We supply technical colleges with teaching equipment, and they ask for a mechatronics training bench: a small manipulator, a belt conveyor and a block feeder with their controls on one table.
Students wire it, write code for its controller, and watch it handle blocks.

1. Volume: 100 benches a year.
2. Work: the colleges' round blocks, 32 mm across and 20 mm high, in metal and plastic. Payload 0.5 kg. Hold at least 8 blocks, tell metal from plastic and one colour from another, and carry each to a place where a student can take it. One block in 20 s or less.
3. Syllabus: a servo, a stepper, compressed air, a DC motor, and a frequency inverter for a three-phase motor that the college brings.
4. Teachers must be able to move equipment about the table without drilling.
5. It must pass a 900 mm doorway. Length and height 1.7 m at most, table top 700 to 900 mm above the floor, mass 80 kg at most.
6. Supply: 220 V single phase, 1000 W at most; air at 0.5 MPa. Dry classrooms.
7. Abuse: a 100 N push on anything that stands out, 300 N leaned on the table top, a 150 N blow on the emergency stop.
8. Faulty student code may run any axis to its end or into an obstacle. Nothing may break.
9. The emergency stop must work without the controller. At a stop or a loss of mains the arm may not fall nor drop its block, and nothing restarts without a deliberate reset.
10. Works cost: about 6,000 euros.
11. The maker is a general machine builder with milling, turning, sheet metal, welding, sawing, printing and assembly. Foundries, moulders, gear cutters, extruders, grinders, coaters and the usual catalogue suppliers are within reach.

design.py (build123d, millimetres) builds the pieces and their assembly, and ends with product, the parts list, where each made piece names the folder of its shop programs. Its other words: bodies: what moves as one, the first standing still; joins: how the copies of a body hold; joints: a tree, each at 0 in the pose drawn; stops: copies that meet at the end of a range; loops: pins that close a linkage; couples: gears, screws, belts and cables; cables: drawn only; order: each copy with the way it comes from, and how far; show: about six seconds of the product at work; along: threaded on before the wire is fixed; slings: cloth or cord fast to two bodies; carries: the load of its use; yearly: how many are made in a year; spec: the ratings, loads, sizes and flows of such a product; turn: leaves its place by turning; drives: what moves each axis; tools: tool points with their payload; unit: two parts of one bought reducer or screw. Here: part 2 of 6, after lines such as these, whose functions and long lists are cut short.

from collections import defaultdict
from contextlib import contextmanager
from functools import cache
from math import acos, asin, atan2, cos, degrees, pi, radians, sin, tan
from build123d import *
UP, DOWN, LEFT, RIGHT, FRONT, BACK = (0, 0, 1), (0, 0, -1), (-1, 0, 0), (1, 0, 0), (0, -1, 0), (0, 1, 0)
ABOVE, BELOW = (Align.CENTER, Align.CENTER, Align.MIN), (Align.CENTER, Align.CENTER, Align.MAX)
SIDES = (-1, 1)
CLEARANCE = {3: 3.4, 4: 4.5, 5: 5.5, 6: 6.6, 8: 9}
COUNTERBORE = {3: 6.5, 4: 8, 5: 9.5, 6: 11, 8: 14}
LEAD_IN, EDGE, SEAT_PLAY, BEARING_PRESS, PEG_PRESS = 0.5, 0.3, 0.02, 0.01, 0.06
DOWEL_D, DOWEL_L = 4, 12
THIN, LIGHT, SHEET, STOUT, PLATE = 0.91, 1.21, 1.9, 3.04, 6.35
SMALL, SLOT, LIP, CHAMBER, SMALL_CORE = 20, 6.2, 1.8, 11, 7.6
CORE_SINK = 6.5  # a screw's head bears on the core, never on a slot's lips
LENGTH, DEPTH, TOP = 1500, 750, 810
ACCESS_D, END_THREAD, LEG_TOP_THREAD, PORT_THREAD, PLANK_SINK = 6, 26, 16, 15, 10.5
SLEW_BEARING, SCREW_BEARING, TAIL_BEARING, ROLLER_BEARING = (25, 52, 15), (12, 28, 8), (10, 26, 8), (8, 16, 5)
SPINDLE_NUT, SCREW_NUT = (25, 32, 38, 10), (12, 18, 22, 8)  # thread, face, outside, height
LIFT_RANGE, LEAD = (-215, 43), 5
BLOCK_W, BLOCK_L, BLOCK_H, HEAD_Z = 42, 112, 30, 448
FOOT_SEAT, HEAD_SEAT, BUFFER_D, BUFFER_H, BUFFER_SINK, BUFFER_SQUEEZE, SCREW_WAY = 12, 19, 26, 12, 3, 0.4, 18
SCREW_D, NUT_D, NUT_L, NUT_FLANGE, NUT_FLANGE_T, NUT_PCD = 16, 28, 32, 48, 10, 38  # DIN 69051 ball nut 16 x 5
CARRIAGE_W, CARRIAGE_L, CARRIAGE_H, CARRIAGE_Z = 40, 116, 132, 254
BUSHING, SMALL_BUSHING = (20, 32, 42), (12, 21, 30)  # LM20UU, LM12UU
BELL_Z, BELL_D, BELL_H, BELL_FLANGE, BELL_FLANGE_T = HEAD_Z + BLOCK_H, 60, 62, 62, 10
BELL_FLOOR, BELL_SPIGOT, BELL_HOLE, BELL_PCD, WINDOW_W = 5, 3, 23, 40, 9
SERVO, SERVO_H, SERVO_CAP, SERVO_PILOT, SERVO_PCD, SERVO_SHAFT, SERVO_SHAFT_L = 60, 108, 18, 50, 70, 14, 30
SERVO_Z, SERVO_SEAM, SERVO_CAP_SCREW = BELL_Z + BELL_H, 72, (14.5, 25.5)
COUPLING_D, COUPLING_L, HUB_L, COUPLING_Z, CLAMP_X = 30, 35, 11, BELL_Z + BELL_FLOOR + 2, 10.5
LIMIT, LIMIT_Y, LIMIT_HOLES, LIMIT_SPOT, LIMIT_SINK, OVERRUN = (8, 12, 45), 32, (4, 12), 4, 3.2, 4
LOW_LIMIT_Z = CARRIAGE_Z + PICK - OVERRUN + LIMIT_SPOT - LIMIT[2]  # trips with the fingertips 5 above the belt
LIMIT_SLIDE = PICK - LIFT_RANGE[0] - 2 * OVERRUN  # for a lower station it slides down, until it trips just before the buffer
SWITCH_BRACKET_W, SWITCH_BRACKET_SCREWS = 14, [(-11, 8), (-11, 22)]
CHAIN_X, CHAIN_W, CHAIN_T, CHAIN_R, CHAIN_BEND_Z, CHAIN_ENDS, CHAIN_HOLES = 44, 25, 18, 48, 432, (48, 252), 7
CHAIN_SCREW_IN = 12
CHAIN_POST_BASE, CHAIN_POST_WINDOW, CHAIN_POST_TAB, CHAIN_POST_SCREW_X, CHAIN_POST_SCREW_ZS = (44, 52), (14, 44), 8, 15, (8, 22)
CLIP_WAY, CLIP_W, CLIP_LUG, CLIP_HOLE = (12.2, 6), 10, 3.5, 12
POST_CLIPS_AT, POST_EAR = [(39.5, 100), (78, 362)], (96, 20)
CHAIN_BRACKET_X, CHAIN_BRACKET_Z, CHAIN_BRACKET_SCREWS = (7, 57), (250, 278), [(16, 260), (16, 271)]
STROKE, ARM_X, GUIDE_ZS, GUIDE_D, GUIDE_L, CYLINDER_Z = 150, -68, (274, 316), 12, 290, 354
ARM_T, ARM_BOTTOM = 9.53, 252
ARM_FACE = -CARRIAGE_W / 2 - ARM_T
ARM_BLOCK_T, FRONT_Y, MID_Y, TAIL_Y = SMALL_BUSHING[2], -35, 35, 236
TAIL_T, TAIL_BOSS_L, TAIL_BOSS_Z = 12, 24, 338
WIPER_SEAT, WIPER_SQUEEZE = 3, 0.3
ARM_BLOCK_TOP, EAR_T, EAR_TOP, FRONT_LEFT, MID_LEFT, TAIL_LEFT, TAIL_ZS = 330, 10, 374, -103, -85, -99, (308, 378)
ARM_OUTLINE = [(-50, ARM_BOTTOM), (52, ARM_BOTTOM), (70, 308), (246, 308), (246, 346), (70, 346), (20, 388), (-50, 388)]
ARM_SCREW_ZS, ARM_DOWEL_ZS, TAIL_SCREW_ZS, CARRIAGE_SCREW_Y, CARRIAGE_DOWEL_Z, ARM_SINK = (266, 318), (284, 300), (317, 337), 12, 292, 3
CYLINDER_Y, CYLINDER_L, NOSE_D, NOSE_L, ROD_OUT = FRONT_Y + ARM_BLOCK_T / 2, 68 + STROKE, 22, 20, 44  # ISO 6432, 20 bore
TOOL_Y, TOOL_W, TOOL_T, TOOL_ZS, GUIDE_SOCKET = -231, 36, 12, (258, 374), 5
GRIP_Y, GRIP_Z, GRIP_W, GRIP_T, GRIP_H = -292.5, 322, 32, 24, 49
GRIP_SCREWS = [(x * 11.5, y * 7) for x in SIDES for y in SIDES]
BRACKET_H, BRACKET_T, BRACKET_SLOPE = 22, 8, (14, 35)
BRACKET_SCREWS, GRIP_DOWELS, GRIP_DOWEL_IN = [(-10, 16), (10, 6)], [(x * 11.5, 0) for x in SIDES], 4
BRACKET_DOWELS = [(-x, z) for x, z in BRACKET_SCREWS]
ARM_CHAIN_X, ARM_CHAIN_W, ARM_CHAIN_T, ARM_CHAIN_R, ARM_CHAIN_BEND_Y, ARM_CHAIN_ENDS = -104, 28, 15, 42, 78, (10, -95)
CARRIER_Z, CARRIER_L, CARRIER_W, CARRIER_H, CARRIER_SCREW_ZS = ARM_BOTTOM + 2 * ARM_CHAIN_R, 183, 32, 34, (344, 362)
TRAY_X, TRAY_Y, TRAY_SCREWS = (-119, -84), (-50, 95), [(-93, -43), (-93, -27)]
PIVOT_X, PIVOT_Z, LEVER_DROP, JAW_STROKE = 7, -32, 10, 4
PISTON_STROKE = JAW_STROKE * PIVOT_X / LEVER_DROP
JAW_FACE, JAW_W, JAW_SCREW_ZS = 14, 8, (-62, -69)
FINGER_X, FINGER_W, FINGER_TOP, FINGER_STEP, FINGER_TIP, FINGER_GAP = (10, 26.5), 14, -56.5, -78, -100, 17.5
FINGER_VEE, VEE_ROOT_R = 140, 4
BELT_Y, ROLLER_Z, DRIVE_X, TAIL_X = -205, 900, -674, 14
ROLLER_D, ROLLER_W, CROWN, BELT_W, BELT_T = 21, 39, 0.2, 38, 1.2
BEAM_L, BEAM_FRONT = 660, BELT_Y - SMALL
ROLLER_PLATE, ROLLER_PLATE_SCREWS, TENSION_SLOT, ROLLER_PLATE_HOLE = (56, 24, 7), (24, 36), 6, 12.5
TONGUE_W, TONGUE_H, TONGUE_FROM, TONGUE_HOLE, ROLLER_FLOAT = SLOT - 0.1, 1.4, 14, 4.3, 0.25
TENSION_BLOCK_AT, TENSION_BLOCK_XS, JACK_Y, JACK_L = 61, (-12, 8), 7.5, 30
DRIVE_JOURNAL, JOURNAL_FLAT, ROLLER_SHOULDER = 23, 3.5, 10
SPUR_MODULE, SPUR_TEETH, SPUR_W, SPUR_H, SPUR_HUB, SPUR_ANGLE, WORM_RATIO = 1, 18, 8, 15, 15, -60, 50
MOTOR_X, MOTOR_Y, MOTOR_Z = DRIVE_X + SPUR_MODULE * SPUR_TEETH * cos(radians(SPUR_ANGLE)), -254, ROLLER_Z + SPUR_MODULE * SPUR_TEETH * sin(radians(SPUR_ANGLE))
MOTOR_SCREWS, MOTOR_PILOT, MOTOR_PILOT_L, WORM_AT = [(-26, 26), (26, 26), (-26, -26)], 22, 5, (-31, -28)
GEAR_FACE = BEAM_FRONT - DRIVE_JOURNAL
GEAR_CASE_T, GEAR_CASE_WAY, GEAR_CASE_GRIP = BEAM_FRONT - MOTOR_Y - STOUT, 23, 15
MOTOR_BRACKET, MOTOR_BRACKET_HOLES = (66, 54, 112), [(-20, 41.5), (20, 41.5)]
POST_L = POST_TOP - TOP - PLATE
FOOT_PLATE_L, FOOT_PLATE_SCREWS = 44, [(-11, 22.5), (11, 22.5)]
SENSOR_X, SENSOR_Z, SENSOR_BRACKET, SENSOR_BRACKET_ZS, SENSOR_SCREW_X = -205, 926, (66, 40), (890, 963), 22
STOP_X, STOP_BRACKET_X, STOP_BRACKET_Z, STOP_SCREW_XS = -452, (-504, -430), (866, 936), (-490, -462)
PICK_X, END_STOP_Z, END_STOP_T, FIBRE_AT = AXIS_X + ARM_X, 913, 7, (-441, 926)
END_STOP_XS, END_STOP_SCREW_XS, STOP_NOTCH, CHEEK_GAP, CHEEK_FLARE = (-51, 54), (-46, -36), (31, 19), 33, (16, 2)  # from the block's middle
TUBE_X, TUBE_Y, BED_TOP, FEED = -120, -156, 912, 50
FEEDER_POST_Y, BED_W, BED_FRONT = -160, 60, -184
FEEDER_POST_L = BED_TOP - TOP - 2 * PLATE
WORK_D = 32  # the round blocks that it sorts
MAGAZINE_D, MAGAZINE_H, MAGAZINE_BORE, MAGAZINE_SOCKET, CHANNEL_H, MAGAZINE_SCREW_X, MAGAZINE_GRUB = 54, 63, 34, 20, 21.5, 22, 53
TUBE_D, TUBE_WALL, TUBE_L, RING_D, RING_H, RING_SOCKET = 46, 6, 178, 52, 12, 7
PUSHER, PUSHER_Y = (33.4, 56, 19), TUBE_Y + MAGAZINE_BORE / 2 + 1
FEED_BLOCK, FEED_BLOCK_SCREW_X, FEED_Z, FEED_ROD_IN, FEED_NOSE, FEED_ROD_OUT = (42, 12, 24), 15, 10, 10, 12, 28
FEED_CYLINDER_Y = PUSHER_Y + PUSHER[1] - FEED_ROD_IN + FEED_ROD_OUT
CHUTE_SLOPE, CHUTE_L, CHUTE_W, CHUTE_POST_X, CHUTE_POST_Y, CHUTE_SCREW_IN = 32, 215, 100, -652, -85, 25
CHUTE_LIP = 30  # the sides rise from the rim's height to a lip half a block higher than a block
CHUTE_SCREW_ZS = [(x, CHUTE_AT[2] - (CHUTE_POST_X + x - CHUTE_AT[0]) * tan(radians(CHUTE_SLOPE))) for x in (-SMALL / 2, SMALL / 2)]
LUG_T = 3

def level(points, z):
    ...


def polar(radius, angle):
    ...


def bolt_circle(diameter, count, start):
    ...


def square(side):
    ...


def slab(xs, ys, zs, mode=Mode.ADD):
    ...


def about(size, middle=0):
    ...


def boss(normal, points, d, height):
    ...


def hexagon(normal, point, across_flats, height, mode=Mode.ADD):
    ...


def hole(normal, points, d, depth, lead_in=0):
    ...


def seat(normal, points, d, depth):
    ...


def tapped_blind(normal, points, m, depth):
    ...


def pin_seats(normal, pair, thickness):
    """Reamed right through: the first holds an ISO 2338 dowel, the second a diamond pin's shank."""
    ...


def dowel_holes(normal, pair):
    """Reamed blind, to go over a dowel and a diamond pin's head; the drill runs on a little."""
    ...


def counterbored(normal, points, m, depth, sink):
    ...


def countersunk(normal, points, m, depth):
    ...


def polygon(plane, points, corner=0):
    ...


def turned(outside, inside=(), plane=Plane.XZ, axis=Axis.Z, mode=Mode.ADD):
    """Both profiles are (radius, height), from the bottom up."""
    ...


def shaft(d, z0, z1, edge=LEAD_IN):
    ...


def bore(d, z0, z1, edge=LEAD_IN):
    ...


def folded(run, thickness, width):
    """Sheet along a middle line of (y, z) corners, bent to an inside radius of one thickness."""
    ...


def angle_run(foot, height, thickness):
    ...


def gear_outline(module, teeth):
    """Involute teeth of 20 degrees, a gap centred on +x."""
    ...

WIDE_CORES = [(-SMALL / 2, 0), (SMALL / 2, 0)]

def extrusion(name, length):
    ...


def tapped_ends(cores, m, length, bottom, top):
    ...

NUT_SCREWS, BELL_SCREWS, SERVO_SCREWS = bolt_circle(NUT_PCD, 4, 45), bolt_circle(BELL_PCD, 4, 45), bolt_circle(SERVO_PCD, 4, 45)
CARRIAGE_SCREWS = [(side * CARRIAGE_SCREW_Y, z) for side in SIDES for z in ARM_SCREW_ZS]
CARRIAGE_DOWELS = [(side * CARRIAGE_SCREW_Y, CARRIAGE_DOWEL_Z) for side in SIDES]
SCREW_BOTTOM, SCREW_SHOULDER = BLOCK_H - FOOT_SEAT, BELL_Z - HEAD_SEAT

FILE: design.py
@cache
def make_ball_screw():
    # the ball track is drawn as rings
    track = [(SCREW_D / 2 - dip, z + rise) for z in range(BLOCK_H + 10, HEAD_Z, LEAD) for dip, rise in ((0, 0), (1.3, 1.6), (0, 3.2))]
    lower, top = SCREW_BOTTOM + TAIL_BEARING[2] + 1, COUPLING_Z + HUB_L  # the g6 tail slides in its bearing, its shoulder 1 clear, so that the head alone locates the screw
    tail, head, thread = TAIL_BEARING[0] - SEAT_PLAY / 2, SCREW_BEARING[0] + BEARING_PRESS, SCREW_NUT[0]
    with BuildPart() as screw:
        turned(shaft(tail, SCREW_BOTTOM - 1, lower)[:2] + [(tail / 2, lower), (7, lower), (SCREW_D / 2, lower + 2), *track, (SCREW_D / 2, SCREW_SHOULDER), (head / 2, SCREW_SHOULDER),
               (head / 2, BELL_Z - BELL_SPIGOT - 2), (thread / 2, BELL_Z - BELL_SPIGOT - 1), (thread / 2, BELL_Z + 6), (5, BELL_Z + 6)] + shaft(10, 0, top)[2:])
    return screw.part


@cache
def make_ball_nut():
    with BuildPart() as nut:
        with BuildSketch():
            Circle(NUT_FLANGE / 2)
            Rectangle(CARRIAGE_W, NUT_FLANGE, mode=Mode.INTERSECT)
        extrude(amount=NUT_FLANGE_T)
        turned(shaft(NUT_D - 0.02, -NUT_L, 1))
        hole(UP, [(0, 0, NUT_FLANGE_T)], SCREW_D + 0.1, NUT_FLANGE_T + NUT_L)
        hole(UP, level(NUT_SCREWS + bolt_circle(NUT_PCD, 2, 90), NUT_FLANGE_T), CLEARANCE[5], NUT_FLANGE_T)
    return nut.part


@cache
def make_buffer():
    with BuildPart() as buffer:
        turned(shaft(BUFFER_D + BUFFER_SQUEEZE, 0, BUFFER_H), bore(SCREW_WAY, 0, BUFFER_H))
    return buffer.part


JAW_H = COUPLING_L - 2 * HUB_L


def coupling_jaws(angles, z0, z1, mode=Mode.ADD):
    for angle in angles:
        with BuildSketch(Plane.XY.offset(z0)) as jaw:
            Polygon(polar(8, angle - 25), polar(20, angle - 25), polar(20, angle + 25), polar(8, angle + 25), align=None)
            Circle(COUPLING_D / 2 + (mode == Mode.SUBTRACT), mode=Mode.INTERSECT)
        extrude(jaw.sketch, z1 - z0, dir=UP, mode=mode)


@cache
def make_coupling_hub(bore_d, upper):
    """A slit clamp hub with two jaws."""
    z0 = (COUPLING_L - HUB_L) * upper
    with BuildPart() as hub:
        turned(shaft(COUPLING_D, z0, z0 + HUB_L)[:2] + [(COUPLING_D / 2, z0 + HUB_L)] if not upper else [(COUPLING_D / 2, z0)] + shaft(COUPLING_D, z0, z0 + HUB_L)[2:])
        coupling_jaws((135, 315) if upper else (45, 225), HUB_L + upper, HUB_L + JAW_H - 1 + upper)
        hole(UP, [(0, 0, z0 + HUB_L)], bore_d, HUB_L)
        slab((0, COUPLING_D), about(1.2), (z0, z0 + HUB_L), Mode.SUBTRACT)
        clamp = [(CLAMP_X, COUPLING_D / 2, z0 + HUB_L / 2)]
        hole(BACK, clamp, 3, COUPLING_D)
        hole(BACK, clamp, CLEARANCE[3], COUPLING_D / 2)
        hole(BACK, clamp, 6, COUPLING_D / 2 - 4)
    return hub.part


@cache
def make_coupling_spider():
    with BuildPart() as spider:
        turned([(COUPLING_D / 2, HUB_L), (COUPLING_D / 2, HUB_L + JAW_H)], [(4, HUB_L), (4, HUB_L + JAW_H)])
        coupling_jaws((45, 135, 225, 315), HUB_L, HUB_L + JAW_H, Mode.SUBTRACT)
    return spider.part


SERVO_FLANGE_T, SERVO_BODY_H = 7, SERVO_H - SERVO_CAP
SERVO_CAP_SCREWS = [(x * SERVO_CAP_SCREW[0], y * SERVO_CAP_SCREW[1]) for x in SIDES for y in SIDES]


def servo_body(z0, z1):
    with BuildSketch(Plane.XY.offset(z0)) as section:
        Rectangle(SERVO, SERVO)
        with Locations(*square(SERVO)):
            RectangleRounded(22, 22, 5, mode=Mode.SUBTRACT)
    extrude(section.sketch, z1 - z0)


@cache
def make_servo_stator():
    with BuildPart() as stator:
        with BuildSketch():
            RectangleRounded(SERVO, SERVO, 3)
        extrude(amount=SERVO_FLANGE_T)
        servo_body(SERVO_FLANGE_T, SERVO_BODY_H)
        boss(DOWN, [(0, 0, 0)], SERVO_PILOT - 0.04, 3)
        hole(UP, [(0, 0, SERVO_BODY_H)], 44, 30)
        hole(UP, [(0, 0, SERVO_BODY_H)], 31, SERVO_BODY_H - 12)
        hole(DOWN, [(0, 0, -3)], SERVO_SHAFT + 0.06, 15)
        hole(UP, level(SERVO_SCREWS, SERVO_FLANGE_T), CLEARANCE[5], SERVO_FLANGE_T)
        slab((SERVO / 2, SERVO / 2 + 14), about(20), (42, 68))
        hole(UP, level(SERVO_CAP_SCREWS, SERVO_BODY_H), 3, 7)
        with Locations((0, 0, SERVO_SEAM)), PolarLocations(SERVO / 2, 4):
            Box(1, SERVO, 0.6, mode=Mode.SUBTRACT)
    return stator.part


@cache
def make_servo_rotor():
    with BuildPart() as rotor:
        turned(shaft(SERVO_SHAFT, -SERVO_SHAFT_L, 0)[:2] + [(SERVO_SHAFT / 2, 12.1), (15, 12.1), (15, SERVO_BODY_H - 30.1), (5, SERVO_BODY_H - 30.1), (5, SERVO_BODY_H + 6), (14, SERVO_BODY_H + 6), (14, SERVO_BODY_H + 7)])
    return rotor.part


@cache
def make_servo_brake():
    with BuildPart() as brake:
        turned([(22, SERVO_BODY_H - 30), (22, SERVO_BODY_H)], [(5.03, SERVO_BODY_H - 30), (5.03, SERVO_BODY_H)])
    return brake.part


@cache
def make_servo_encoder():
    with BuildPart() as cap:
        servo_body(SERVO_BODY_H, SERVO_H)
        hole(DOWN, [(0, 0, SERVO_BODY_H)], 40, SERVO_CAP - 4)
        boss(RIGHT, [(SERVO / 2, 0, SERVO_H - 7)], 11, 6)
        counterbored(UP, level(SERVO_CAP_SCREWS, SERVO_H), 3, SERVO_CAP, 3)
    return cap.part


@cache
def make_limit_switch():
    """Senses the carriage's side, 1 mm away, at LIMIT_SPOT from its free end."""
    with BuildPart() as switch:
        slab((0, LIMIT[0]), about(LIMIT[1]), (0, LIMIT[2]))
        chamfer(switch.edges().filter_by(Axis.Z), 0.8)
        counterbored(LEFT, [(0, 0, z) for z in LIMIT_HOLES], 3, LIMIT[0], LIMIT_SINK)
    return switch.part


@cache
def make_switch_bracket():
    """Stands off the foot block on two spacers; the lower limit switch is set along its slot."""
    (front, rear), low, high = about(SWITCH_BRACKET_W, -LIMIT_Y), LOW_LIMIT_Z + LIMIT_HOLES[0] - LIMIT_SLIDE, LOW_LIMIT_Z + LIMIT_HOLES[1]
    foot, top = SWITCH_BRACKET_SCREWS[0][0] + SWITCH_BRACKET_W / 2, high + SWITCH_BRACKET_W / 2
    with BuildPart() as bracket:
        extrude(polygon(Plane.XY, [(front, 1), (foot, 1), (foot, BLOCK_H - 1), (rear, BLOCK_H - 1), (rear, top), (front, top)], 2), STOUT, dir=UP)
        with BuildSketch():
            with Locations((-LIMIT_Y, (low + high) / 2)):
                SlotCenterToCenter(high - low, CLEARANCE[3], rotation=90)
        extrude(amount=STOUT, mode=Mode.SUBTRACT)
        hole(UP, level(SWITCH_BRACKET_SCREWS, STOUT), CLEARANCE[3], STOUT)
    return bracket.part


CHAIN_WALL, CHAIN_END_L, CHAIN_INSERT, CHEEK_L, CHEEK_PIN = 1.8, 2 * CHAIN_SCREW_IN, 4.5, 10, 5


def chain_band(thickness, width, radius, runs, mode=Mode.ADD):
    """A U about the origin with its bend on top; runs: the lengths at +y and at -y, end brackets included."""
    with BuildSketch(Plane.YZ) as band:
        with BuildLine():
            Line((radius, CHAIN_END_L - runs[0]), (radius, 0))
            CenterArc((0, 0), radius, 0, 180)
            Line((-radius, 0), (-radius, CHAIN_END_L - runs[1]))
        trace(line_width=thickness)
    extrude(band.sketch, width / 2, both=True, mode=mode)


@cache
def make_chain(thickness, width, radius, runs, closed=False):
    """Links of 22 pitch, closed or with a window between them."""
    links = [Pos(0, side * radius, -z) for side, run in zip((1, -1), runs) for z in range(11, int(run) - CHAIN_END_L - CHEEK_L - 3, 22)]
    links += [Rot(15 + 30 * k, 0, 0) * Pos(0, radius, 0) for k in range(6)]
    with BuildPart() as chain:
        chain_band(thickness, width, radius, runs)
        chain_band(thickness - 2 * CHAIN_WALL, width - 2 * CHAIN_WALL, radius, runs, Mode.SUBTRACT)
        with Locations(*links):
            with Locations((0, thickness / 2, 0), (0, -thickness / 2, 0)):
                Box(*((width, 1.2, 1.5) if closed else (width / 2, 3 * CHAIN_WALL, 4)), mode=Mode.SUBTRACT)
            with Locations((width / 2, 0, 0), (-width / 2, 0, 0)):
                Box(1.2, thickness + 2, 1.5, mode=Mode.SUBTRACT)
        for side, run in zip((1, -1), runs):
            for edge in SIDES:
                slab((edge * (width - CHAIN_WALL) / 2, edge * width), about(thickness, side * radius), (-run, CHAIN_END_L + CHEEK_L - run), Mode.SUBTRACT)
            hole(RIGHT, [(width / 2, side * radius, CHAIN_END_L + CHEEK_L / 2 - run)], CHEEK_PIN + 0.1, width)
    return chain.part


@cache
def make_chain_end(thickness, width):
    """The pins of its cheeks snap into the last link; two M3 inserts sit in its wall at +y."""
    with BuildPart() as end:
        slab(about(width), about(thickness), (0, CHAIN_END_L))
        slab(about(width - 2 * CHAIN_WALL), (CHAIN_WALL - thickness / 2, thickness / 2 - CHAIN_INSERT), (0, CHAIN_END_L), Mode.SUBTRACT)
        hole(BACK, [(x * CHAIN_HOLES, thickness / 2, CHAIN_SCREW_IN) for x in SIDES], 3, CHAIN_INSERT)
        for edge in SIDES:
            slab((edge * (width - CHAIN_WALL) / 2, edge * width / 2), about(thickness), (0, CHAIN_END_L + CHEEK_L))
            boss((-edge, 0, 0), [(edge * width / 2, 0, CHAIN_END_L + CHEEK_L / 2)], CHEEK_PIN, CHAIN_WALL - 0.2)
    return end.part


LIFT_CHAIN = (CHAIN_T, CHAIN_W, CHAIN_R, tuple(CHAIN_BEND_Z - z for z in CHAIN_ENDS))
ARM_CHAIN = (ARM_CHAIN_T, ARM_CHAIN_W, ARM_CHAIN_R, tuple(ARM_CHAIN_BEND_Y - y for y in ARM_CHAIN_ENDS))
CHAIN_POST_SCREWS = [(CHAIN_POST_SCREW_X, block + z) for block in (0, HEAD_Z) for z in CHAIN_POST_SCREW_ZS]
CHAIN_FOOT_SCREWS = [(CHAIN_X + x * CHAIN_HOLES, CHAIN_ENDS[0] + CHAIN_SCREW_IN) for x in SIDES]


@cache
def make_chain_post():
    """A flat spine behind the chain, screwed to foot block and head block; tubes and leads leave by the window in its foot."""
    (width, height), (sill, lintel) = CHAIN_POST_BASE, CHAIN_POST_WINDOW
    (left, right), (wide_left, wide_right), taper = about(CHAIN_W, CHAIN_X), about(width, CHAIN_X), 20
    low, high = about(POST_EAR[1], POST_CLIPS_AT[1][1])
    ear = [(right, low), (POST_EAR[0], low), (POST_EAR[0], high), (right, high)]
    outline = [(CHAIN_POST_TAB, 1), (wide_right, 1), (wide_right, height), (right, height + taper), *ear, (right, BELL_Z - 1), (CHAIN_POST_TAB, BELL_Z - 1), (CHAIN_POST_TAB, HEAD_Z + 1),
               (wide_left, HEAD_Z + 1), (left, HEAD_Z - taper), (left, height + taper), (wide_left, height), (wide_left, BLOCK_H - 1), (CHAIN_POST_TAB, BLOCK_H - 1)]
    with BuildPart() as post:
        extrude(polygon(Plane.XY, outline, 3), PLATE, dir=UP)
        with BuildSketch():
            with Locations((CHAIN_X, (sill + lintel) / 2)):
                RectangleRounded(CHAIN_W, lintel - sill, 3)
        extrude(amount=PLATE, mode=Mode.SUBTRACT)
        hole(UP, level(CHAIN_POST_SCREWS, PLATE), CLEARANCE[4], PLATE)
        hole(UP, level(CHAIN_FOOT_SCREWS, PLATE), CLEARANCE[3], PLATE)
        hole(UP, [(x + CLIP_HOLE, z, PLATE) for x, z in POST_CLIPS_AT], 3, PLATE)
    return post.part


@cache
def make_cable_clip():
    """Holds two 6 mm cables that run along y."""
    # the ribs that bite into their sheaths are left out
    with BuildPart() as clip:
        slab(about(CLIP_WAY[0] + 3), about(CLIP_W), (0, CLIP_WAY[1] + 1.5))
        fillet(clip.edges().filter_by(Axis.Y).group_by(Axis.Z)[-1], 2.5)
        slab((0, CLIP_HOLE + 4), about(CLIP_W), (0, CLIP_LUG))
        slab(about(CLIP_WAY[0]), about(CLIP_W), (0, CLIP_WAY[1]), Mode.SUBTRACT)
        hole(UP, [(CLIP_HOLE, 0, CLIP_LUG)], CLEARANCE[3], CLIP_LUG)
    return clip.part


def flat_plate(xs, ys, thickness, corner=2):
    with BuildSketch() as blank:
        with Locations((sum(xs) / 2, sum(ys) / 2)):
            RectangleRounded(xs[1] - xs[0], ys[1] - ys[0], corner)
    extrude(blank.sketch, thickness)


CHAIN_BRACKET_HOLES = [(CHAIN_X + x * CHAIN_HOLES, CHAIN_ENDS[1] + CHAIN_SCREW_IN) for x in SIDES]


@cache
def make_chain_bracket():
    with BuildPart() as bracket:
        flat_plate(about(CHAIN_BRACKET_X[1] - CHAIN_BRACKET_X[0]), (0, CHAIN_BRACKET_Z[1] - CHAIN_BRACKET_Z[0]), SHEET)
        hole(UP, [(x - sum(CHAIN_BRACKET_X) / 2, z - CHAIN_BRACKET_Z[0], SHEET) for x, z in CHAIN_BRACKET_SCREWS + CHAIN_BRACKET_HOLES], CLEARANCE[3], SHEET)
    return bracket.part


# ---------------------------------------------------------------- reach and gripper

BLOCK_SCREWS = [(y, z) for y in (FRONT_Y, MID_Y) for z in ARM_SCREW_ZS] + [(TAIL_Y, z) for z in TAIL_SCREW_ZS]
BLOCK_DOWELS = [[(y, z) for z in ARM_DOWEL_ZS] for y in (FRONT_Y, MID_Y)]


@cache
def make_arm_plate():
    """Lies with its outer face, which carries the blocks, at x = -ARM_T."""
    spots = lambda x, points: [(x, y, z - ARM_BOTTOM) for y, z in points]
    with BuildPart() as plate:
        extrude(polygon(Plane.YZ, [(y, z - ARM_BOTTOM) for y, z in ARM_OUTLINE], 7), ARM_T, dir=LEFT)
        countersunk(RIGHT, spots(0, BLOCK_SCREWS), 5, ARM_T)
        pin_seats(RIGHT, spots(0, CARRIAGE_DOWELS), ARM_T)
        for pair in BLOCK_DOWELS:
            pin_seats(LEFT, spots(-ARM_T, pair), ARM_T)
        counterbored(LEFT, spots(-ARM_T, CARRIAGE_SCREWS), 5, ARM_T, ARM_SINK)
    return plate.part


def arm_block(left, zs, screw_zs, thickness=ARM_BLOCK_T):
    """The arm blocks have their origin on the plane of the rods, level with the arm plate's lower edge."""
    slab((left - ARM_X, ARM_FACE - ARM_X), about(thickness), [z - ARM_BOTTOM for z in zs])
    tapped_blind(RIGHT, [(ARM_FACE - ARM_X, 0, z - ARM_BOTTOM) for z in screw_zs], 5, 13)


def bushing_seats():
    """The bushings are set in with retaining compound."""
    seat(FRONT, [(0, -ARM_BLOCK_T / 2, z - ARM_BOTTOM) for z in GUIDE_ZS], SMALL_BUSHING[1], ARM_BLOCK_T)
    dowel_holes(RIGHT, [(ARM_FACE - ARM_X, 0, z - ARM_BOTTOM) for z in ARM_DOWEL_ZS])


@cache
def make_front_block():
    with BuildPart() as block:
        arm_block(FRONT_LEFT, (ARM_BOTTOM, ARM_BLOCK_TOP), ARM_SCREW_ZS)
        slab((MID_LEFT - ARM_X, ARM_FACE - ARM_X), (ARM_BLOCK_T / 2 - EAR_T, ARM_BLOCK_T / 2), (ARM_BLOCK_TOP - ARM_BOTTOM, EAR_TOP - ARM_BOTTOM))
        fillet(block.edges().filter_by(Axis.Y).filter_by_position(Axis.X, MID_LEFT - ARM_X - 1, MID_LEFT - ARM_X + 1), 8)
        bushing_seats()
        hole(FRONT, [(0, ARM_BLOCK_T / 2 - EAR_T, CYLINDER_Z - ARM_BOTTOM)], NOSE_D + 0.2, EAR_T, LEAD_IN)
        tapped_blind(DOWN, [(x - ARM_X, y - FRONT_Y, 0) for x, y in TRAY_SCREWS], 3, 8)
    return block.part


@cache
def make_mid_block():
    with BuildPart() as block:
        arm_block(MID_LEFT, (ARM_BOTTOM, ARM_BLOCK_TOP), ARM_SCREW_ZS)
        bushing_seats()
    return block.part


@cache
def make_tail_block():
    """Only its boss reaches forward to the cylinder: the upper rod stops 26 short of the plate, a finger's room by ISO 13854."""
    front = -TAIL_T / 2 - TAIL_BOSS_L
    with BuildPart() as block:
        arm_block(TAIL_LEFT, TAIL_ZS, TAIL_SCREW_ZS, TAIL_T)
        slab((TAIL_LEFT - ARM_X, ARM_FACE - ARM_X), (front, -TAIL_T / 2), (TAIL_BOSS_Z - ARM_BOTTOM, TAIL_ZS[1] - ARM_BOTTOM))
        fillet(block.edges().filter_by(Axis.Y).group_by(Axis.Z)[-1], 12)
        hole(FRONT, [(0, front, CYLINDER_Z - ARM_BOTTOM)], NOSE_D + 0.2, TAIL_T + TAIL_BOSS_L, LEAD_IN)
    return block.part


@cache
def make_rod_wiper():
    """Its spigot is pressed into the mouth of the bushing's seat, up to the collar."""
    spigot, lip = SMALL_BUSHING[1] + WIPER_SQUEEZE, GUIDE_D / 2 + 0.03
    with BuildPart() as wiper:
        turned(shaft(spigot, -WIPER_SEAT, 0)[:2] + [(spigot / 2, 0), (13, 0), (13, 2.5), (11, 4), (7.5, 4)], [(lip, -WIPER_SEAT), (lip, 4)])
    return wiper.part


REACH_PORTS, REACH_REEDS = (9, CYLINDER_L - 9), (40, CYLINDER_L - 40)


@cache
def make_reach_cylinder():
    """Shoulder at z = 0, nose below it."""
    with BuildPart() as cylinder:
        turned([(NOSE_D / 2, -NOSE_L), (NOSE_D / 2, 0), (13.5, 0), (13.5, 18), (10.8, 18), (10.8, CYLINDER_L - 18), (13.5, CYLINDER_L - 18), (13.5, CYLINDER_L), (NOSE_D / 2, CYLINDER_L), (NOSE_D / 2, CYLINDER_L + NOSE_L)])
        hole(DOWN, [(0, 0, 24)], 20, STROKE + 20)
        hole(DOWN, [(0, 0, -NOSE_L)], 8.06, NOSE_L + 24)
        hole(BACK, [(0, 13.5, z) for z in REACH_PORTS], 9.7, 7)
        hole(DOWN, [(0, 6, REACH_PORTS[0])], 2, 16)
        hole(UP, [(0, 6, REACH_PORTS[1])], 2, 16)
    return cylinder.part


@cache
def make_reach_piston():
    with BuildPart() as piston:
        turned(shaft(8, -ROD_OUT - STROKE, 0)[:2] + [(4, 24), (9.97, 24), (9.97, 44)])
    return piston.part


@cache
def make_nose_nut():
    with BuildPart() as nut:
        hexagon(UP, (0, 0, 0), 27, 8)
        hole(UP, [(0, 0, 8)], NOSE_D, 8)
    return nut.part


@cache
def make_throttle(thread, size):
    """A one-way flow control with its push-in elbow toward +x."""
    with BuildPart() as throttle:
        boss(DOWN, [(0, 0, 0)], thread, size / 2 - 1)
        boss(UP, [(0, 0, 0)], size, 1.2 * size)
        boss(UP, [(0, 0, 0)], size / 3, 2 * size)
        boss(UP, [(0, 0, 1.6 * size)], 0.7 * size, 0.4 * size)
        boss(RIGHT, [(0, 0, 0.7 * size)], 8, size / 2 + 9)
        hole(DOWN, [(0, 0, 1 - size / 2)], 2, 1.2 * size - 1)
        hole(RIGHT, [(size / 2 + 9, 0, 0.7 * size)], 2, size / 2 + 9)
    return throttle.part


@cache
def make_reed_switch(barrel):
    """On its snap clip, about the cylinder's axis."""
    with BuildPart() as switch:
        turned([(barrel / 2 + 0.9, -6), (barrel / 2 + 0.9, 6)])
        slab(about(8), (barrel / 2, barrel / 2 + 9), about(24))
        hole(UP, [(0, 0, 12)], barrel, 24)
        slab(about(barrel - 0.9), (-barrel, 0), about(12), Mode.SUBTRACT)
    return switch.part


JOINT_L = -TOOL_Y + CYLINDER_Y - ROD_OUT - STROKE + 11


@cache
def make_floating_joint():
    with BuildPart() as joint:
        turned(shaft(8, -TOOL_T - 8, 0)[:2] + [(4, 0), (7, 0), (7, 4), (9.5, 5), (9.5, JOINT_L - 8), (7, JOINT_L - 7), (7, JOINT_L)])
        hole(UP, [(0, 0, JOINT_L)], 8, 13)
    return joint.part


@cache
def make_tool_plate():
    """Rear face at y = 0."""
    spots = lambda y, zs, x=0: [(x, y, z - TOOL_ZS[0]) for z in zs]
    with BuildPart() as plate:
        slab(about(TOOL_W), (-TOOL_T, 0), (0, TOOL_ZS[1] - TOOL_ZS[0]))
        chamfer(plate.edges().filter_by(Axis.Y), 2)
        seat(BACK, spots(0, GUIDE_ZS), GUIDE_D, GUIDE_SOCKET)
        hole(BACK, spots(0, GUIDE_ZS), CLEARANCE[6], TOOL_T)
        hole(BACK, spots(0, [CYLINDER_Z]), CLEARANCE[8], TOOL_T)
        hole(BACK, [(x, 0, GRIP_Z + z - TOOL_ZS[0]) for x, z in BRACKET_SCREWS], CLEARANCE[4], TOOL_T)
        pin_seats(FRONT, [(x, -TOOL_T, GRIP_Z + z - TOOL_ZS[0]) for x, z in BRACKET_DOWELS], TOOL_T)
        tapped_blind(LEFT, spots(-TOOL_T / 2, CARRIER_SCREW_ZS, -TOOL_W / 2), 4, 8)
    return plate.part


BRACKET_REACH = TOOL_Y - TOOL_T - GRIP_Y


@cache
def make_gripper_bracket():
    """Origin over the gripper's middle; a dowel and a diamond pin locate it on the tool plate, and another pair the gripper on it."""
    side = [(-GRIP_T / 2, 0), (BRACKET_REACH, 0), (BRACKET_REACH, BRACKET_H), (BRACKET_REACH - BRACKET_SLOPE[0], BRACKET_H), (BRACKET_REACH - BRACKET_SLOPE[1], BRACKET_T), (-GRIP_T / 2, BRACKET_T)]
    with BuildPart() as bracket:
        extrude(polygon(Plane.YZ, side), GRIP_W / 2, both=True)
        fillet(bracket.edges().filter_by(Axis.X).sort_by(Axis.Y)[2], 8)
        hole(DOWN, level(GRIP_SCREWS, 0), CLEARANCE[3], BRACKET_T)
        pin_seats(DOWN, level(GRIP_DOWELS, 0), BRACKET_T)
        tapped_blind(BACK, [(x, BRACKET_REACH, z) for x, z in BRACKET_SCREWS], 4, 10)
        dowel_holes(BACK, [(x, BRACKET_REACH, z) for x, z in BRACKET_DOWELS])
    return bracket.part


CARRIER_RUN = angle_run(CARRIER_W, CARRIER_H, SHEET)
CARRIER_Y = TOOL_Y - TOOL_T + CARRIER_L / 2


@cache
def make_chain_carrier():
    """Its length lies along x, its shelf reaches toward +y."""
    with BuildPart() as carrier:
        folded(CARRIER_RUN, SHEET, CARRIER_L)
        hole(BACK, [((TOOL_T - CARRIER_L) / 2, SHEET, z - CARRIER_Z + SHEET) for z in CARRIER_SCREW_ZS], CLEARANCE[4], SHEET)
        hole(UP, [(ARM_CHAIN_ENDS[1] + CHAIN_SCREW_IN - CARRIER_Y, ARM_X - TOOL_W / 2 - ARM_CHAIN_X + x * CHAIN_HOLES, SHEET) for x in SIDES], CLEARANCE[3], SHEET)
    return carrier.part

TRAY_HOLES = [(ARM_CHAIN_X + x * CHAIN_HOLES, ARM_CHAIN_ENDS[0] + CHAIN_SCREW_IN) for x in SIDES]


@cache
def make_chain_tray():
    with BuildPart() as tray:
        flat_plate([x - ARM_CHAIN_X for x in TRAY_X], TRAY_Y, SHEET)
        hole(UP, [(x - ARM_CHAIN_X, y, SHEET) for x, y in TRAY_SCREWS + TRAY_HOLES], CLEARANCE[3], SHEET)
    return tray.part


GRIP_PORT_ZS, GRIP_FLOOR, GUIDE_H = (-9, -21), -19, 7
STEM_PIN_Z, JAW_PIN = PIVOT_Z - PISTON_STROKE / 2, (PIVOT_X + JAW_STROKE / 2, PIVOT_Z - LEVER_DROP)


@cache
def make_gripper_body():
    with BuildPart() as body:
        slab(about(GRIP_W), about(GRIP_T), (-GRIP_H, 0))
        chamfer(body.edges().filter_by(Axis.Z), 1)
        hole(UP, [(0, 0, 0)], 16, -GRIP_FLOOR)
        hole(UP, [(0, 0, 0)], 6.06, GRIP_H)
        slab(about(28), about(8.6), (-GRIP_H, -24), Mode.SUBTRACT)
        slab(about(3, -7), (-GRIP_T / 2, 1.5 - GRIP_T / 2), (-27, 0), Mode.SUBTRACT)
        hole(FRONT, [(x * PIVOT_X, -GRIP_T / 2, PIVOT_Z) for x in SIDES], 2.5, GRIP_T)
        hole(FRONT, [(x * 10, -GRIP_T / 2, -43) for x in SIDES], 3.4, 5)
        hole(UP, level(GRIP_SCREWS, 0), 3, 10)
        hole(UP, level(GRIP_DOWELS, 0), DOWEL_D + SEAT_PLAY, GRIP_DOWEL_IN + 0.5)
        hole(RIGHT, [(GRIP_W / 2, 0, z) for z in GRIP_PORT_ZS], 5, 4.5)
        hole(RIGHT, [(GRIP_W / 2, 0, z) for z in GRIP_PORT_ZS], 1.5, 10.5)
        hole(UP, [(6.2, 0, GRIP_FLOOR)], 1.5, 2.5)
    return body.part


@cache
def make_gripper_plug():
    with BuildPart() as plug:
        Cylinder(8, -GRIP_FLOOR - 11 - PISTON_STROKE, align=BELOW)
    return plug.part


@cache
def make_gripper_piston():
    z = GRIP_FLOOR
    with BuildPart() as piston:
        turned([(3, -27), (3, z), (4.5, z), (4.5, z + 1), (7.97, z + 1), (7.97, z + 6), (4.5, z + 6), (4.5, z + 11)])
        slab(about(5), about(2), (STEM_PIN_Z - 2, -27))
        boss(BACK, [(0, -4.2, STEM_PIN_Z)], 2, 8.4)
    return piston.part


@cache
def make_gripper_lever():
    """An L with a fork in each arm, about its pin."""
    with BuildPart() as lever:
        with BuildSketch(Plane.XZ.offset(-1.1)):
            Circle(3)
            for length, angle in ((PIVOT_X + 1.6, 180), (LEVER_DROP + 1.8, -90)):
                with Locations(Rot(0, 0, angle)):
                    Rectangle(length, 4.6, align=(Align.MIN, Align.CENTER))
                    with Locations((length, 0)):
                        Rectangle(6.4, 2.06, mode=Mode.SUBTRACT)
            Circle(1.28, mode=Mode.SUBTRACT)
        extrude(amount=-3.1)
    return lever.part


@cache
def make_gripper_pin():
    with BuildPart() as pin:
        boss(BACK, [(0, -GRIP_T / 2, 0)], 2.5, GRIP_T)
    return pin.part


@cache
def make_gripper_guide():
    with BuildPart() as guide:
        slab(about(48), about(17), (-GRIP_H - GUIDE_H, -GRIP_H))
        slab(about(48), about(11.06), (-GRIP_H - 4.5, -GRIP_H), Mode.SUBTRACT)
        slab(about(48), about(JAW_W + 0.06), (-GRIP_H - GUIDE_H, -GRIP_H), Mode.SUBTRACT)
        for x in SIDES:
            slab(about(2, x * 23), about(17), (-GRIP_H - GUIDE_H, -GRIP_H))
    return guide.part


@cache
def make_gripper_jaw():
    with BuildPart() as jaw:
        slab((JAW_STROKE + 0.5, 22), about(11), (-GRIP_H - 4.47, -GRIP_H - 0.03))
        slab((JAW_FACE - 5, JAW_FACE), about(JAW_W), (-73, -GRIP_H - 1))
        slab(about(4, JAW_PIN[0]), about(2), (-GRIP_H - 1, JAW_PIN[1] + 2))
        boss(BACK, [(JAW_PIN[0], -4.2, JAW_PIN[1])], 2, 8.4)
        hole(RIGHT, [(JAW_FACE, 0, z) for z in JAW_SCREW_ZS], 3, 5)
    return jaw.part


FINGER_SINK, VEE_ROOT = FINGER_X[1] - JAW_FACE - 8, FINGER_GAP + FINGER_W / 2 / tan(radians(FINGER_VEE / 2))


@cache
def make_finger():
    """A channel straddles the jaw; the V across its whole width centres a round block."""
    inner, outer = FINGER_X
    side = [(inner, FINGER_TOP), (inner, FINGER_STEP), (FINGER_GAP, FINGER_STEP), (FINGER_GAP, FINGER_TIP), (outer - 3, FINGER_TIP), (outer, FINGER_TIP + 5), (outer, FINGER_TOP)]
    with BuildPart() as finger:
        extrude(polygon(Plane.XZ, side), FINGER_W / 2, both=True)
        slab((inner, JAW_FACE), about(JAW_W + 0.06), (FINGER_STEP, FINGER_TOP), Mode.SUBTRACT)
        with BuildSketch(Plane.XY.offset(FINGER_TIP)) as vee:
            Polygon((FINGER_GAP, -FINGER_W / 2), (VEE_ROOT, 0), (FINGER_GAP, FINGER_W / 2), align=None)
            fillet(vee.vertices().sort_by(Axis.X)[-1], VEE_ROOT_R)
        extrude(amount=FINGER_STEP - FINGER_TIP, mode=Mode.SUBTRACT)
        hole(RIGHT, [(outer, 0, z) for z in JAW_SCREW_ZS], CLEARANCE[3], outer - JAW_FACE)
        hole(RIGHT, [(outer, 0, z) for z in JAW_SCREW_ZS], 6, FINGER_SINK)
    return finger.part


# ---------------------------------------------------------------- conveyor


@cache
def make_conveyor_beam():
    with BuildPart() as beam:
        extrusion("20 x 40", BEAM_L)
    return beam.part


def post(length, screws=()):
    extrusion("20 x 40", length)
    tapped_ends(WIDE_CORES, 5, length, PORT_THREAD, 0 if screws else PORT_THREAD)
    if screws:
        counterbored(FRONT, [(x, -SMALL / 2, z - TOP - PLATE) for x, z in screws], 5, SMALL, CORE_SINK)


@cache
def make_conveyor_post():
    with BuildPart() as conveyor_post:
        post(POST_L, [(x, ROLLER_Z) for x, _ in WIDE_CORES])
    return conveyor_post.part


@cache
def make_foot_plate():
    with BuildPart() as plate:
        flat_plate(about(2 * SMALL), (-SMALL / 2, FOOT_PLATE_L - SMALL / 2), PLATE, 3)
        countersunk(DOWN, level(WIDE_CORES, 0), 5, PLATE)
        hole(UP, level(FOOT_PLATE_SCREWS, PLATE), CLEARANCE[5], PLATE)
    return plate.part


@cache
def make_roller_plate():
    """Inner face at z = 0. Its tongue slides in the beam's slot; the bearing's outer ring floats in its seat."""
    length, width, thickness = ROLLER_PLATE
    with BuildPart() as plate:
        flat_plate((-width / 2, length - width / 2), about(width), thickness, 4)
        slab((TONGUE_FROM, length - width / 2), about(TONGUE_W), (-TONGUE_H, 0))
        seat(DOWN, [(0, 0, 0)], ROLLER_BEARING[1], ROLLER_BEARING[2] + ROLLER_FLOAT)
        hole(DOWN, [(0, 0, 0)], ROLLER_PLATE_HOLE, thickness)
        with BuildSketch(Plane.XY.offset(-TONGUE_H)):
            with Locations(*[(x, 0) for x in ROLLER_PLATE_SCREWS]):
                SlotCenterToCenter(TENSION_SLOT, TONGUE_HOLE)
        extrude(amount=thickness + TONGUE_H, mode=Mode.SUBTRACT)
    return plate.part


@cache
def make_tension_block():
    """Its jack screw pushes a roller plate along the beam, to tension and to track the belt."""
    (near, far), (_, width, thickness) = TENSION_BLOCK_XS, ROLLER_PLATE
    with BuildPart() as block:
        flat_plate(TENSION_BLOCK_XS, about(width), thickness, 1)
        hole(UP, [(0, 0, thickness)], CLEARANCE[5], thickness)
        hole(LEFT, [(near, JACK_Y, thickness / 2)], 3, far - near)
        hole(RIGHT, [(far, JACK_Y, thickness / 2)], CLEARANCE[3], (far - near) / 2 + 1)
    return block.part


JOURNAL_D = ROLLER_BEARING[0] + BEARING_PRESS / 2  # k5


def roller_half(journal, crown):
    """From the middle to one end."""
    body = [(ROLLER_D / 2, ROLLER_W / 6), (ROLLER_D / 2 - crown, ROLLER_W / 2)]
    return body + [(ROLLER_SHOULDER / 2, ROLLER_W / 2), (ROLLER_SHOULDER / 2, SMALL), (JOURNAL_D / 2, SMALL)] + shaft(JOURNAL_D, 0, SMALL + journal)[2:]


def roller_outside(journal, crown):
    return [(r, -z) for r, z in roller_half(ROLLER_BEARING[2] + 1, crown)[::-1]] + roller_half(journal, crown)


DRIVE_ROLLER_OUTSIDE, TAIL_ROLLER_OUTSIDE = roller_outside(DRIVE_JOURNAL, 0), roller_outside(ROLLER_BEARING[2] + 1, CROWN)
FLAT_FROM = SMALL + DRIVE_JOURNAL - SPUR_H


@cache
def make_drive_roller():
    with BuildPart() as roller:
        turned(DRIVE_ROLLER_OUTSIDE)
        slab(about(ROLLER_D), (JOURNAL_FLAT, ROLLER_D), (FLAT_FROM, SMALL + DRIVE_JOURNAL), Mode.SUBTRACT)
    return roller.part


@cache
def make_tail_roller():
    with BuildPart() as roller:
        turned(TAIL_ROLLER_OUTSIDE)
    return roller.part


SPUR_GRUB = (SPUR_W + SPUR_H) / 2


@cache
def make_conveyor_gear():
    with BuildPart() as gear:
        extrude(gear_outline(SPUR_MODULE, SPUR_TEETH), SPUR_W, dir=UP)
        turned(shaft(SPUR_HUB, 0, SPUR_H))
        turned(bore(JOURNAL_D + SEAT_PLAY, 0, SPUR_H, EDGE), mode=Mode.SUBTRACT)
        hole(BACK, [(0, SPUR_HUB / 2, SPUR_GRUB)], 3, SPUR_HUB / 2)
    return gear.part


@cache
def make_belt():
    with BuildPart() as belt:
        with BuildSketch(Plane.XZ):
            SlotCenterToCenter(TAIL_X - DRIVE_X, ROLLER_D + 2 * BELT_T)
            SlotCenterToCenter(TAIL_X - DRIVE_X, ROLLER_D, mode=Mode.SUBTRACT)
        extrude(amount=BELT_W / 2, both=True)
    return belt.part


MOTOR_BRACKET_RUN = angle_run(*MOTOR_BRACKET[1:], STOUT)


@cache
def make_motor_bracket():
    """Bears the motor's weight only: its wide holes leave the locating to the gear case."""
    with BuildPart() as bracket:
        folded(MOTOR_BRACKET_RUN, STOUT, MOTOR_BRACKET[0])
        hole(UP, level(MOTOR_BRACKET_HOLES, STOUT), CLEARANCE[5], STOUT)
        hole(FRONT, [(0, 0, MOTOR_Z - TOP)], MOTOR_PILOT + 2, STOUT)
        hole(FRONT, [(x, 0, MOTOR_Z - TOP + z) for x, z in MOTOR_SCREWS], CLEARANCE[5] + 1.5, STOUT)
    return bracket.part


ROLLER_FROM_MOTOR = (DRIVE_X - MOTOR_X, ROLLER_Z - MOTOR_Z)
GEAR_CASE_SCREWS = [(ROLLER_FROM_MOTOR[0] + x, ROLLER_FROM_MOTOR[1]) for x in ROLLER_PLATE_SCREWS]


@cache
def make_gear_case():
    """Seats both the motor's pilot and the drive roller's front bearing, and so fixes the centres of the spur gears."""
    (x, z), side, room = ROLLER_FROM_MOTOR, MOTOR_BRACKET[0], GEAR_CASE_T - ROLLER_PLATE[2]
    with BuildPart() as case:
        with BuildSketch(Plane.XZ):
            RectangleRounded(side, side, 6)
        extrude(amount=-GEAR_CASE_T)
        slab((x + TONGUE_FROM, side / 2), (GEAR_CASE_T, GEAR_CASE_T + TONGUE_H), about(TONGUE_W, z))
        seat(FRONT, [(0, 0, 0)], MOTOR_PILOT, room)
        hole(FRONT, [(x, 0, z)], GEAR_CASE_WAY, room)
        seat(BACK, [(x, GEAR_CASE_T, z)], ROLLER_BEARING[1], ROLLER_BEARING[2] + ROLLER_FLOAT)
        hole(BACK, [(x, GEAR_CASE_T, z)], ROLLER_PLATE_HOLE, ROLLER_PLATE[2])
        hole(UP, [(x, GEAR_FACE + SPUR_GRUB - MOTOR_Y - STOUT, side / 2)], CLEARANCE[4], side / 2 - z)
        tapped_blind(FRONT, [(u, 0, v) for u, v in MOTOR_SCREWS], 5, 13)
        hole(FRONT, [(u, 0, v) for u, v in GEAR_CASE_SCREWS], TONGUE_HOLE, GEAR_CASE_T + TONGUE_H)
        hole(FRONT, [(u, 0, v) for u, v in GEAR_CASE_SCREWS], COUNTERBORE[4], GEAR_CASE_T - GEAR_CASE_GRIP)
    return case.part


MOTOR_XS, MOTOR_BOLTS = (37, 45, 131, 142), tuple(bolt_circle(30, 2, 0))


@cache
def make_worm_flange():
    """The gearmotor's parts have their origin where the output shaft leaves the mounting face."""
    with BuildPart() as flange:
        boss(FRONT, [(0, 0, 0)], 72, 7)
        boss(FRONT, [(x, 0, z) for x, z in MOTOR_SCREWS], 13, 7)
        boss(BACK, [(0, 0, 0)], MOTOR_PILOT - SEAT_PLAY, MOTOR_PILOT_L)
        hole(BACK, [(x, 0, z) for x, z in MOTOR_SCREWS], CLEARANCE[5], 7)
        hole(BACK, [(0, MOTOR_PILOT_L, 0)], 8.06, MOTOR_PILOT_L + 7)
    return flange.part


@cache
def make_worm_case():
    with BuildPart() as case:
        boss(FRONT, [(0, -7, 0)], 64, 39)
        fillet(case.edges().group_by(Axis.Y)[0], 4)
        boss(RIGHT, [(-18, *WORM_AT)], 27, 18 + MOTOR_XS[0])
        boss(FRONT, [(4, -20, WORM_AT[1] - 1)], 38, 36)
        hole(BACK, [(0, -7, 0)], 8.06, 35)
        hole(BACK, [(0, WORM_AT[0] + 6, 0)], 46, 12)
        hole(RIGHT, [(MOTOR_XS[0], *WORM_AT)], 12, MOTOR_XS[0] + 12)
    return case.part


@cache
def make_worm_plug():
    with BuildPart() as plug:
        hexagon(FRONT, (-2, -56, WORM_AT[1] - 3), 11, 6)
        boss(FRONT, [(-2, -62, WORM_AT[1] - 3)], 8, 14)
    return plug.part


@cache
def make_worm_wheel():
    gear = GEAR_FACE - MOTOR_Y
    with BuildPart() as wheel:
        boss(FRONT, [(0, gear + SPUR_H, 0)], ROLLER_BEARING[0], gear + SPUR_H + 41)
        boss(FRONT, [(0, WORM_AT[0] + 5.9, 0)], 44, 11.8)
        slab(about(10), (gear, gear + SPUR_H), (JOURNAL_FLAT, 5), Mode.SUBTRACT)
    return wheel.part


@cache
def make_motor_can():
    with BuildPart() as can:
        boss(RIGHT, [(MOTOR_XS[1], *WORM_AT)], 61.6, MOTOR_XS[2] - MOTOR_XS[1])
        hole(RIGHT, [(MOTOR_XS[2], *WORM_AT)], 42, MOTOR_XS[2] - MOTOR_XS[1])
    return can.part


@cache
def make_motor_shield(length, bolts=()):
    with BuildPart() as shield:
        turned([(30.8, 0), (30.8, 3), (20, length)], [(4.03, 0), (4.03, length)])
        for point in level(bolts, length):
            hexagon(UP, point, 7, 3)
    return shield.part


@cache
def make_armature():
    """With the worm on its shaft."""
    with BuildPart() as armature:
        boss(RIGHT, [(-11, *WORM_AT)], 8, MOTOR_XS[3] + 9)
        boss(RIGHT, [(-10, *WORM_AT)], 11, 22)
        boss(RIGHT, [(MOTOR_XS[1] + 0.1, *WORM_AT)], 41, MOTOR_XS[2] - MOTOR_XS[1] - 0.2)
    return armature.part


SENSOR_BRACKET_H = SENSOR_BRACKET_ZS[1] - SENSOR_BRACKET_ZS[0]
SENSOR_BRACKET_RUN = [(-STOUT / 2, 0), (-STOUT / 2, SENSOR_BRACKET_H - STOUT / 2), (SENSOR_BRACKET[1], SENSOR_BRACKET_H - STOUT / 2)]


@cache
def make_sensor_bracket():
    with BuildPart() as bracket:
        folded(SENSOR_BRACKET_RUN, STOUT, SENSOR_BRACKET[0])
        hole(BACK, [(x * SENSOR_SCREW_X, 0, ROLLER_Z - SENSOR_BRACKET_ZS[0]) for x in SIDES], CLEARANCE[4], STOUT)
        hole(BACK, [(0, 0, SENSOR_Z - SENSOR_BRACKET_ZS[0])], 18.5, STOUT)
        hole(UP, [(0, SMALL, SENSOR_BRACKET_H)], 18.5, STOUT)
    return bracket.part


END_STOP_SCREWS = [(PICK_X + x, END_STOP_Z + END_STOP_T / 2) for x in END_STOP_SCREW_XS]


@cache
def make_stop_bracket():
    spots = lambda points: [(x - STOP_X, z - ROLLER_Z, STOUT) for x, z in points]
    with BuildPart() as bracket:
        flat_plate([x - STOP_X for x in STOP_BRACKET_X], [z - ROLLER_Z for z in STOP_BRACKET_Z], STOUT)
        hole(UP, spots([(x, ROLLER_Z) for x in STOP_SCREW_XS]), CLEARANCE[4], STOUT)
        hole(UP, spots(END_STOP_SCREWS), CLEARANCE[3], STOUT)
        hole(UP, spots([FIBRE_AT]), CLEARANCE[6], STOUT)
    return bracket.part


@cache
def make_end_stop():
    """Origin under the middle of the block that lies in its V. The cheeks keep the next block in line; the notch clears the finger."""
    (back, mouth), (deep, notch), cheek, root = END_STOP_XS, STOP_NOTCH, CHEEK_GAP / 2, WORK_D / 2 / sin(pi / 4)
    hollows = [(cheek - root, cheek), (-deep, notch / 2)]
    half = [(back, SMALL), (mouth, SMALL), (mouth, cheek + CHEEK_FLARE[1]), (mouth - CHEEK_FLARE[0], cheek), hollows[0], (notch / 2 - root, notch / 2), hollows[1]]
    with BuildPart() as stop:
        with BuildSketch() as outline:
            Polygon(*[(x, -y) for x, y in half], *half[::-1], align=None)
            fillet([corner for corner in outline.vertices() if any(abs(corner.X - x) < 0.01 for x, _ in hollows)], 3.5)
        extrude(amount=END_STOP_T)
        tapped_blind(FRONT, [(x, -SMALL, END_STOP_T / 2) for x in END_STOP_SCREW_XS], 3, 10)
    return stop.part


SENSORS = {18: (44, 10, 24, 3), 12: (38, 6, 17, 4), 6: (14, 5, 10, 2.4)}  # thread: its length, tail, nut across flats, nut height


@cache
def make_barrel_sensor(d):
    """Sensing face at z = 0."""
    length, tail = SENSORS[d][:2]
    with BuildPart() as sensor:
        turned(shaft(d, 0, length) + [(0.4 * d, length), (0.4 * d, length + tail - 1), (0.25 * d, length + tail)])
    return sensor.part


@cache
def make_sensor_nut(d):
    across, height = SENSORS[d][2:]
    with BuildPart() as nut:
        hexagon(UP, (0, 0, 0), across, height)
        hole(UP, [(0, 0, height)], d, height)
    return nut.part


# ---------------------------------------------------------------- feeder and chute

MAGAZINE_SCREWS = [(side * MAGAZINE_SCREW_X, 0) for side in SIDES]
FEED_BLOCK_SCREWS = [(side * FEED_BLOCK_SCREW_X, FEED_CYLINDER_Y - FEED_BLOCK[1] / 2 - TUBE_Y) for side in SIDES]
BED_SCREWS = [(x, FEEDER_POST_Y - TUBE_Y) for x, _ in WIDE_CORES]


@cache
def make_feeder_post():
    with BuildPart() as feeder_post:
        post(FEEDER_POST_L)
    return feeder_post.part


@cache
def make_feeder_bed():
    """Ends at the cylinder's shoulder, so the throttles clear it at whatever angle the nose screws home."""
    with BuildPart() as bed:
        flat_plate(about(BED_W), (BED_FRONT - TUBE_Y, FEED_CYLINDER_Y - TUBE_Y), PLATE, 3)
        countersunk(UP, level(BED_SCREWS, PLATE), 5, PLATE)
        countersunk(DOWN, level(MAGAZINE_SCREWS, 0), 4, PLATE)
        hole(UP, level(FEED_BLOCK_SCREWS, PLATE), 4, PLATE)
    return bed.part


SOCKET_Z = MAGAZINE_H - MAGAZINE_SOCKET
MAGAZINE_OUTSIDE = shaft(MAGAZINE_D, 0, MAGAZINE_H)
MAGAZINE_INSIDE = [(MAGAZINE_BORE / 2, 0)] + bore(MAGAZINE_BORE, 0, SOCKET_Z)[2:] + [(TUBE_D / 2 + 0.15, SOCKET_Z)] + bore(TUBE_D + 0.3, 0, MAGAZINE_H)[2:]


@cache
def make_magazine_base():
    with BuildPart() as base:
        turned(MAGAZINE_OUTSIDE, MAGAZINE_INSIDE)
        slab(about(MAGAZINE_BORE + 0.4), about(MAGAZINE_D), (0, CHANNEL_H), Mode.SUBTRACT)
        tapped_blind(DOWN, level(MAGAZINE_SCREWS, 0), 4, 12)
        hole(BACK, [(0, MAGAZINE_D / 2, MAGAZINE_GRUB)], 4, MAGAZINE_D / 2)
    return base.part


@cache
def make_magazine_tube():
    """Its bore is the base's, so a falling block meets no step."""
    with BuildPart() as tube:
        Cylinder(TUBE_D / 2, TUBE_L, align=ABOVE)
        Hole(TUBE_D / 2 - TUBE_WALL)
    return tube.part


RING_OUTSIDE = shaft(RING_D, 0, RING_H, 1)
RING_INSIDE = bore(TUBE_D + 0.3, 0, RING_H)[:2] + [(TUBE_D / 2 + 0.15, RING_SOCKET), (TUBE_D / 2 - TUBE_WALL, RING_SOCKET)] + bore(TUBE_D - 2 * TUBE_WALL, 0, RING_H, 3.5)[2:]


@cache
def make_magazine_ring():
    with BuildPart() as ring:
        turned(RING_OUTSIDE, RING_INSIDE)
    return ring.part


@cache
def make_pusher():
    with BuildPart() as pusher:
        slab(about(PUSHER[0]), (0, PUSHER[1]), (0, PUSHER[2]))
        chamfer(pusher.edges().filter_by(Axis.Z), 2)
        tapped_blind(BACK, [(0, PUSHER[1], FEED_Z - 0.1)], 4, FEED_ROD_IN + 2)
    return pusher.part


@cache
def make_cylinder_block():
    """M12 x 1.25 for the nose of an ISO 6432 cylinder."""
    with BuildPart() as block:
        Box(*FEED_BLOCK, align=ABOVE)
        hole(BACK, [(0, FEED_BLOCK[1] / 2, FEED_Z)], FEED_NOSE, FEED_BLOCK[1])
        hole(UP, [(x, 0, FEED_BLOCK[2]) for x, _ in FEED_BLOCK_SCREWS], CLEARANCE[4], FEED_BLOCK[2])
    return block.part


FEED_CYLINDER_L = 46 + FEED
FEED_PORTS, FEED_REED = (6, FEED_CYLINDER_L - 6), 28


@cache
def make_feed_cylinder():
    with BuildPart() as cylinder:
        turned([(FEED_NOSE / 2, -FEED_NOSE), (FEED_NOSE / 2, 0), (8.5, 0), (8.5, 12), (6, 12), (6, FEED_CYLINDER_L - 12), (8.5, FEED_CYLINDER_L - 12), (8.5, FEED_CYLINDER_L), (6, FEED_CYLINDER_L), (6, FEED_CYLINDER_L + 12)])
        hole(DOWN, [(0, 0, 18)], 10, FEED + 10)
        hole(DOWN, [(0, 0, -FEED_NOSE)], 4.06, FEED_NOSE + 18)
        hole(BACK, [(0, 8.5, z) for z in FEED_PORTS], 5, 4.8)
        hole(DOWN, [(0, 3.6, FEED_PORTS[0])], 1.5, 13)
        hole(UP, [(0, 3.6, FEED_PORTS[1])], 1.5, 13)
    return cylinder.part


@cache
def make_feed_piston():
    with BuildPart() as piston:
        turned([(2, -FEED_ROD_OUT), (2, 18 + FEED), (4.97, 18 + FEED), (4.97, 28 + FEED)])
    return piston.part


FEED_VALVE_SCREWS = [(-20, 0), (20, 0)]


@cache
def make_feed_valve():
    with BuildPart() as valve:
        slab(about(54), about(28), (0, LUG_T))
        slab(about(26), about(28), (0, 22))
        boss(FRONT, [(x, -14, 12) for x in (-6, 6)], 8, 5)
        boss(BACK, [(0, 14, 12)], 10, 6)
        hole(UP, level(FEED_VALVE_SCREWS, LUG_T), CLEARANCE[4], LUG_T)
    return valve.part


@cache
def make_chute_post():
    with BuildPart() as chute_post:
        post(POST_L, CHUTE_SCREW_ZS)
    return chute_post.part


@cache
def make_chute_rail():
    with BuildPart() as rail:
        extrusion("20 x 20", CHUTE_L)
    return rail.part


CHUTE_RUN = [(0, STOUT / 2), (CHUTE_L - STOUT / 2, STOUT / 2), (CHUTE_L - STOUT / 2, STOUT + CHUTE_LIP)]
CHUTE_STATIONS, CHUTE_FLOOR = (CHUTE_SCREW_IN, CHUTE_L - CHUTE_SCREW_IN), SMALL / 2 + STOUT
CHUTE_SCREWS = [(side * (CHUTE_W - SMALL) / 2, y) for side in SIDES for y in CHUTE_STATIONS]


@cache
def make_chute_tray():
    """Between its sides it holds a magazine of blocks, three abreast."""
    with BuildPart() as tray:
        folded(CHUTE_RUN, STOUT, CHUTE_W)
        countersunk(UP, level(CHUTE_SCREWS, STOUT), 4, STOUT)
    return tray.part
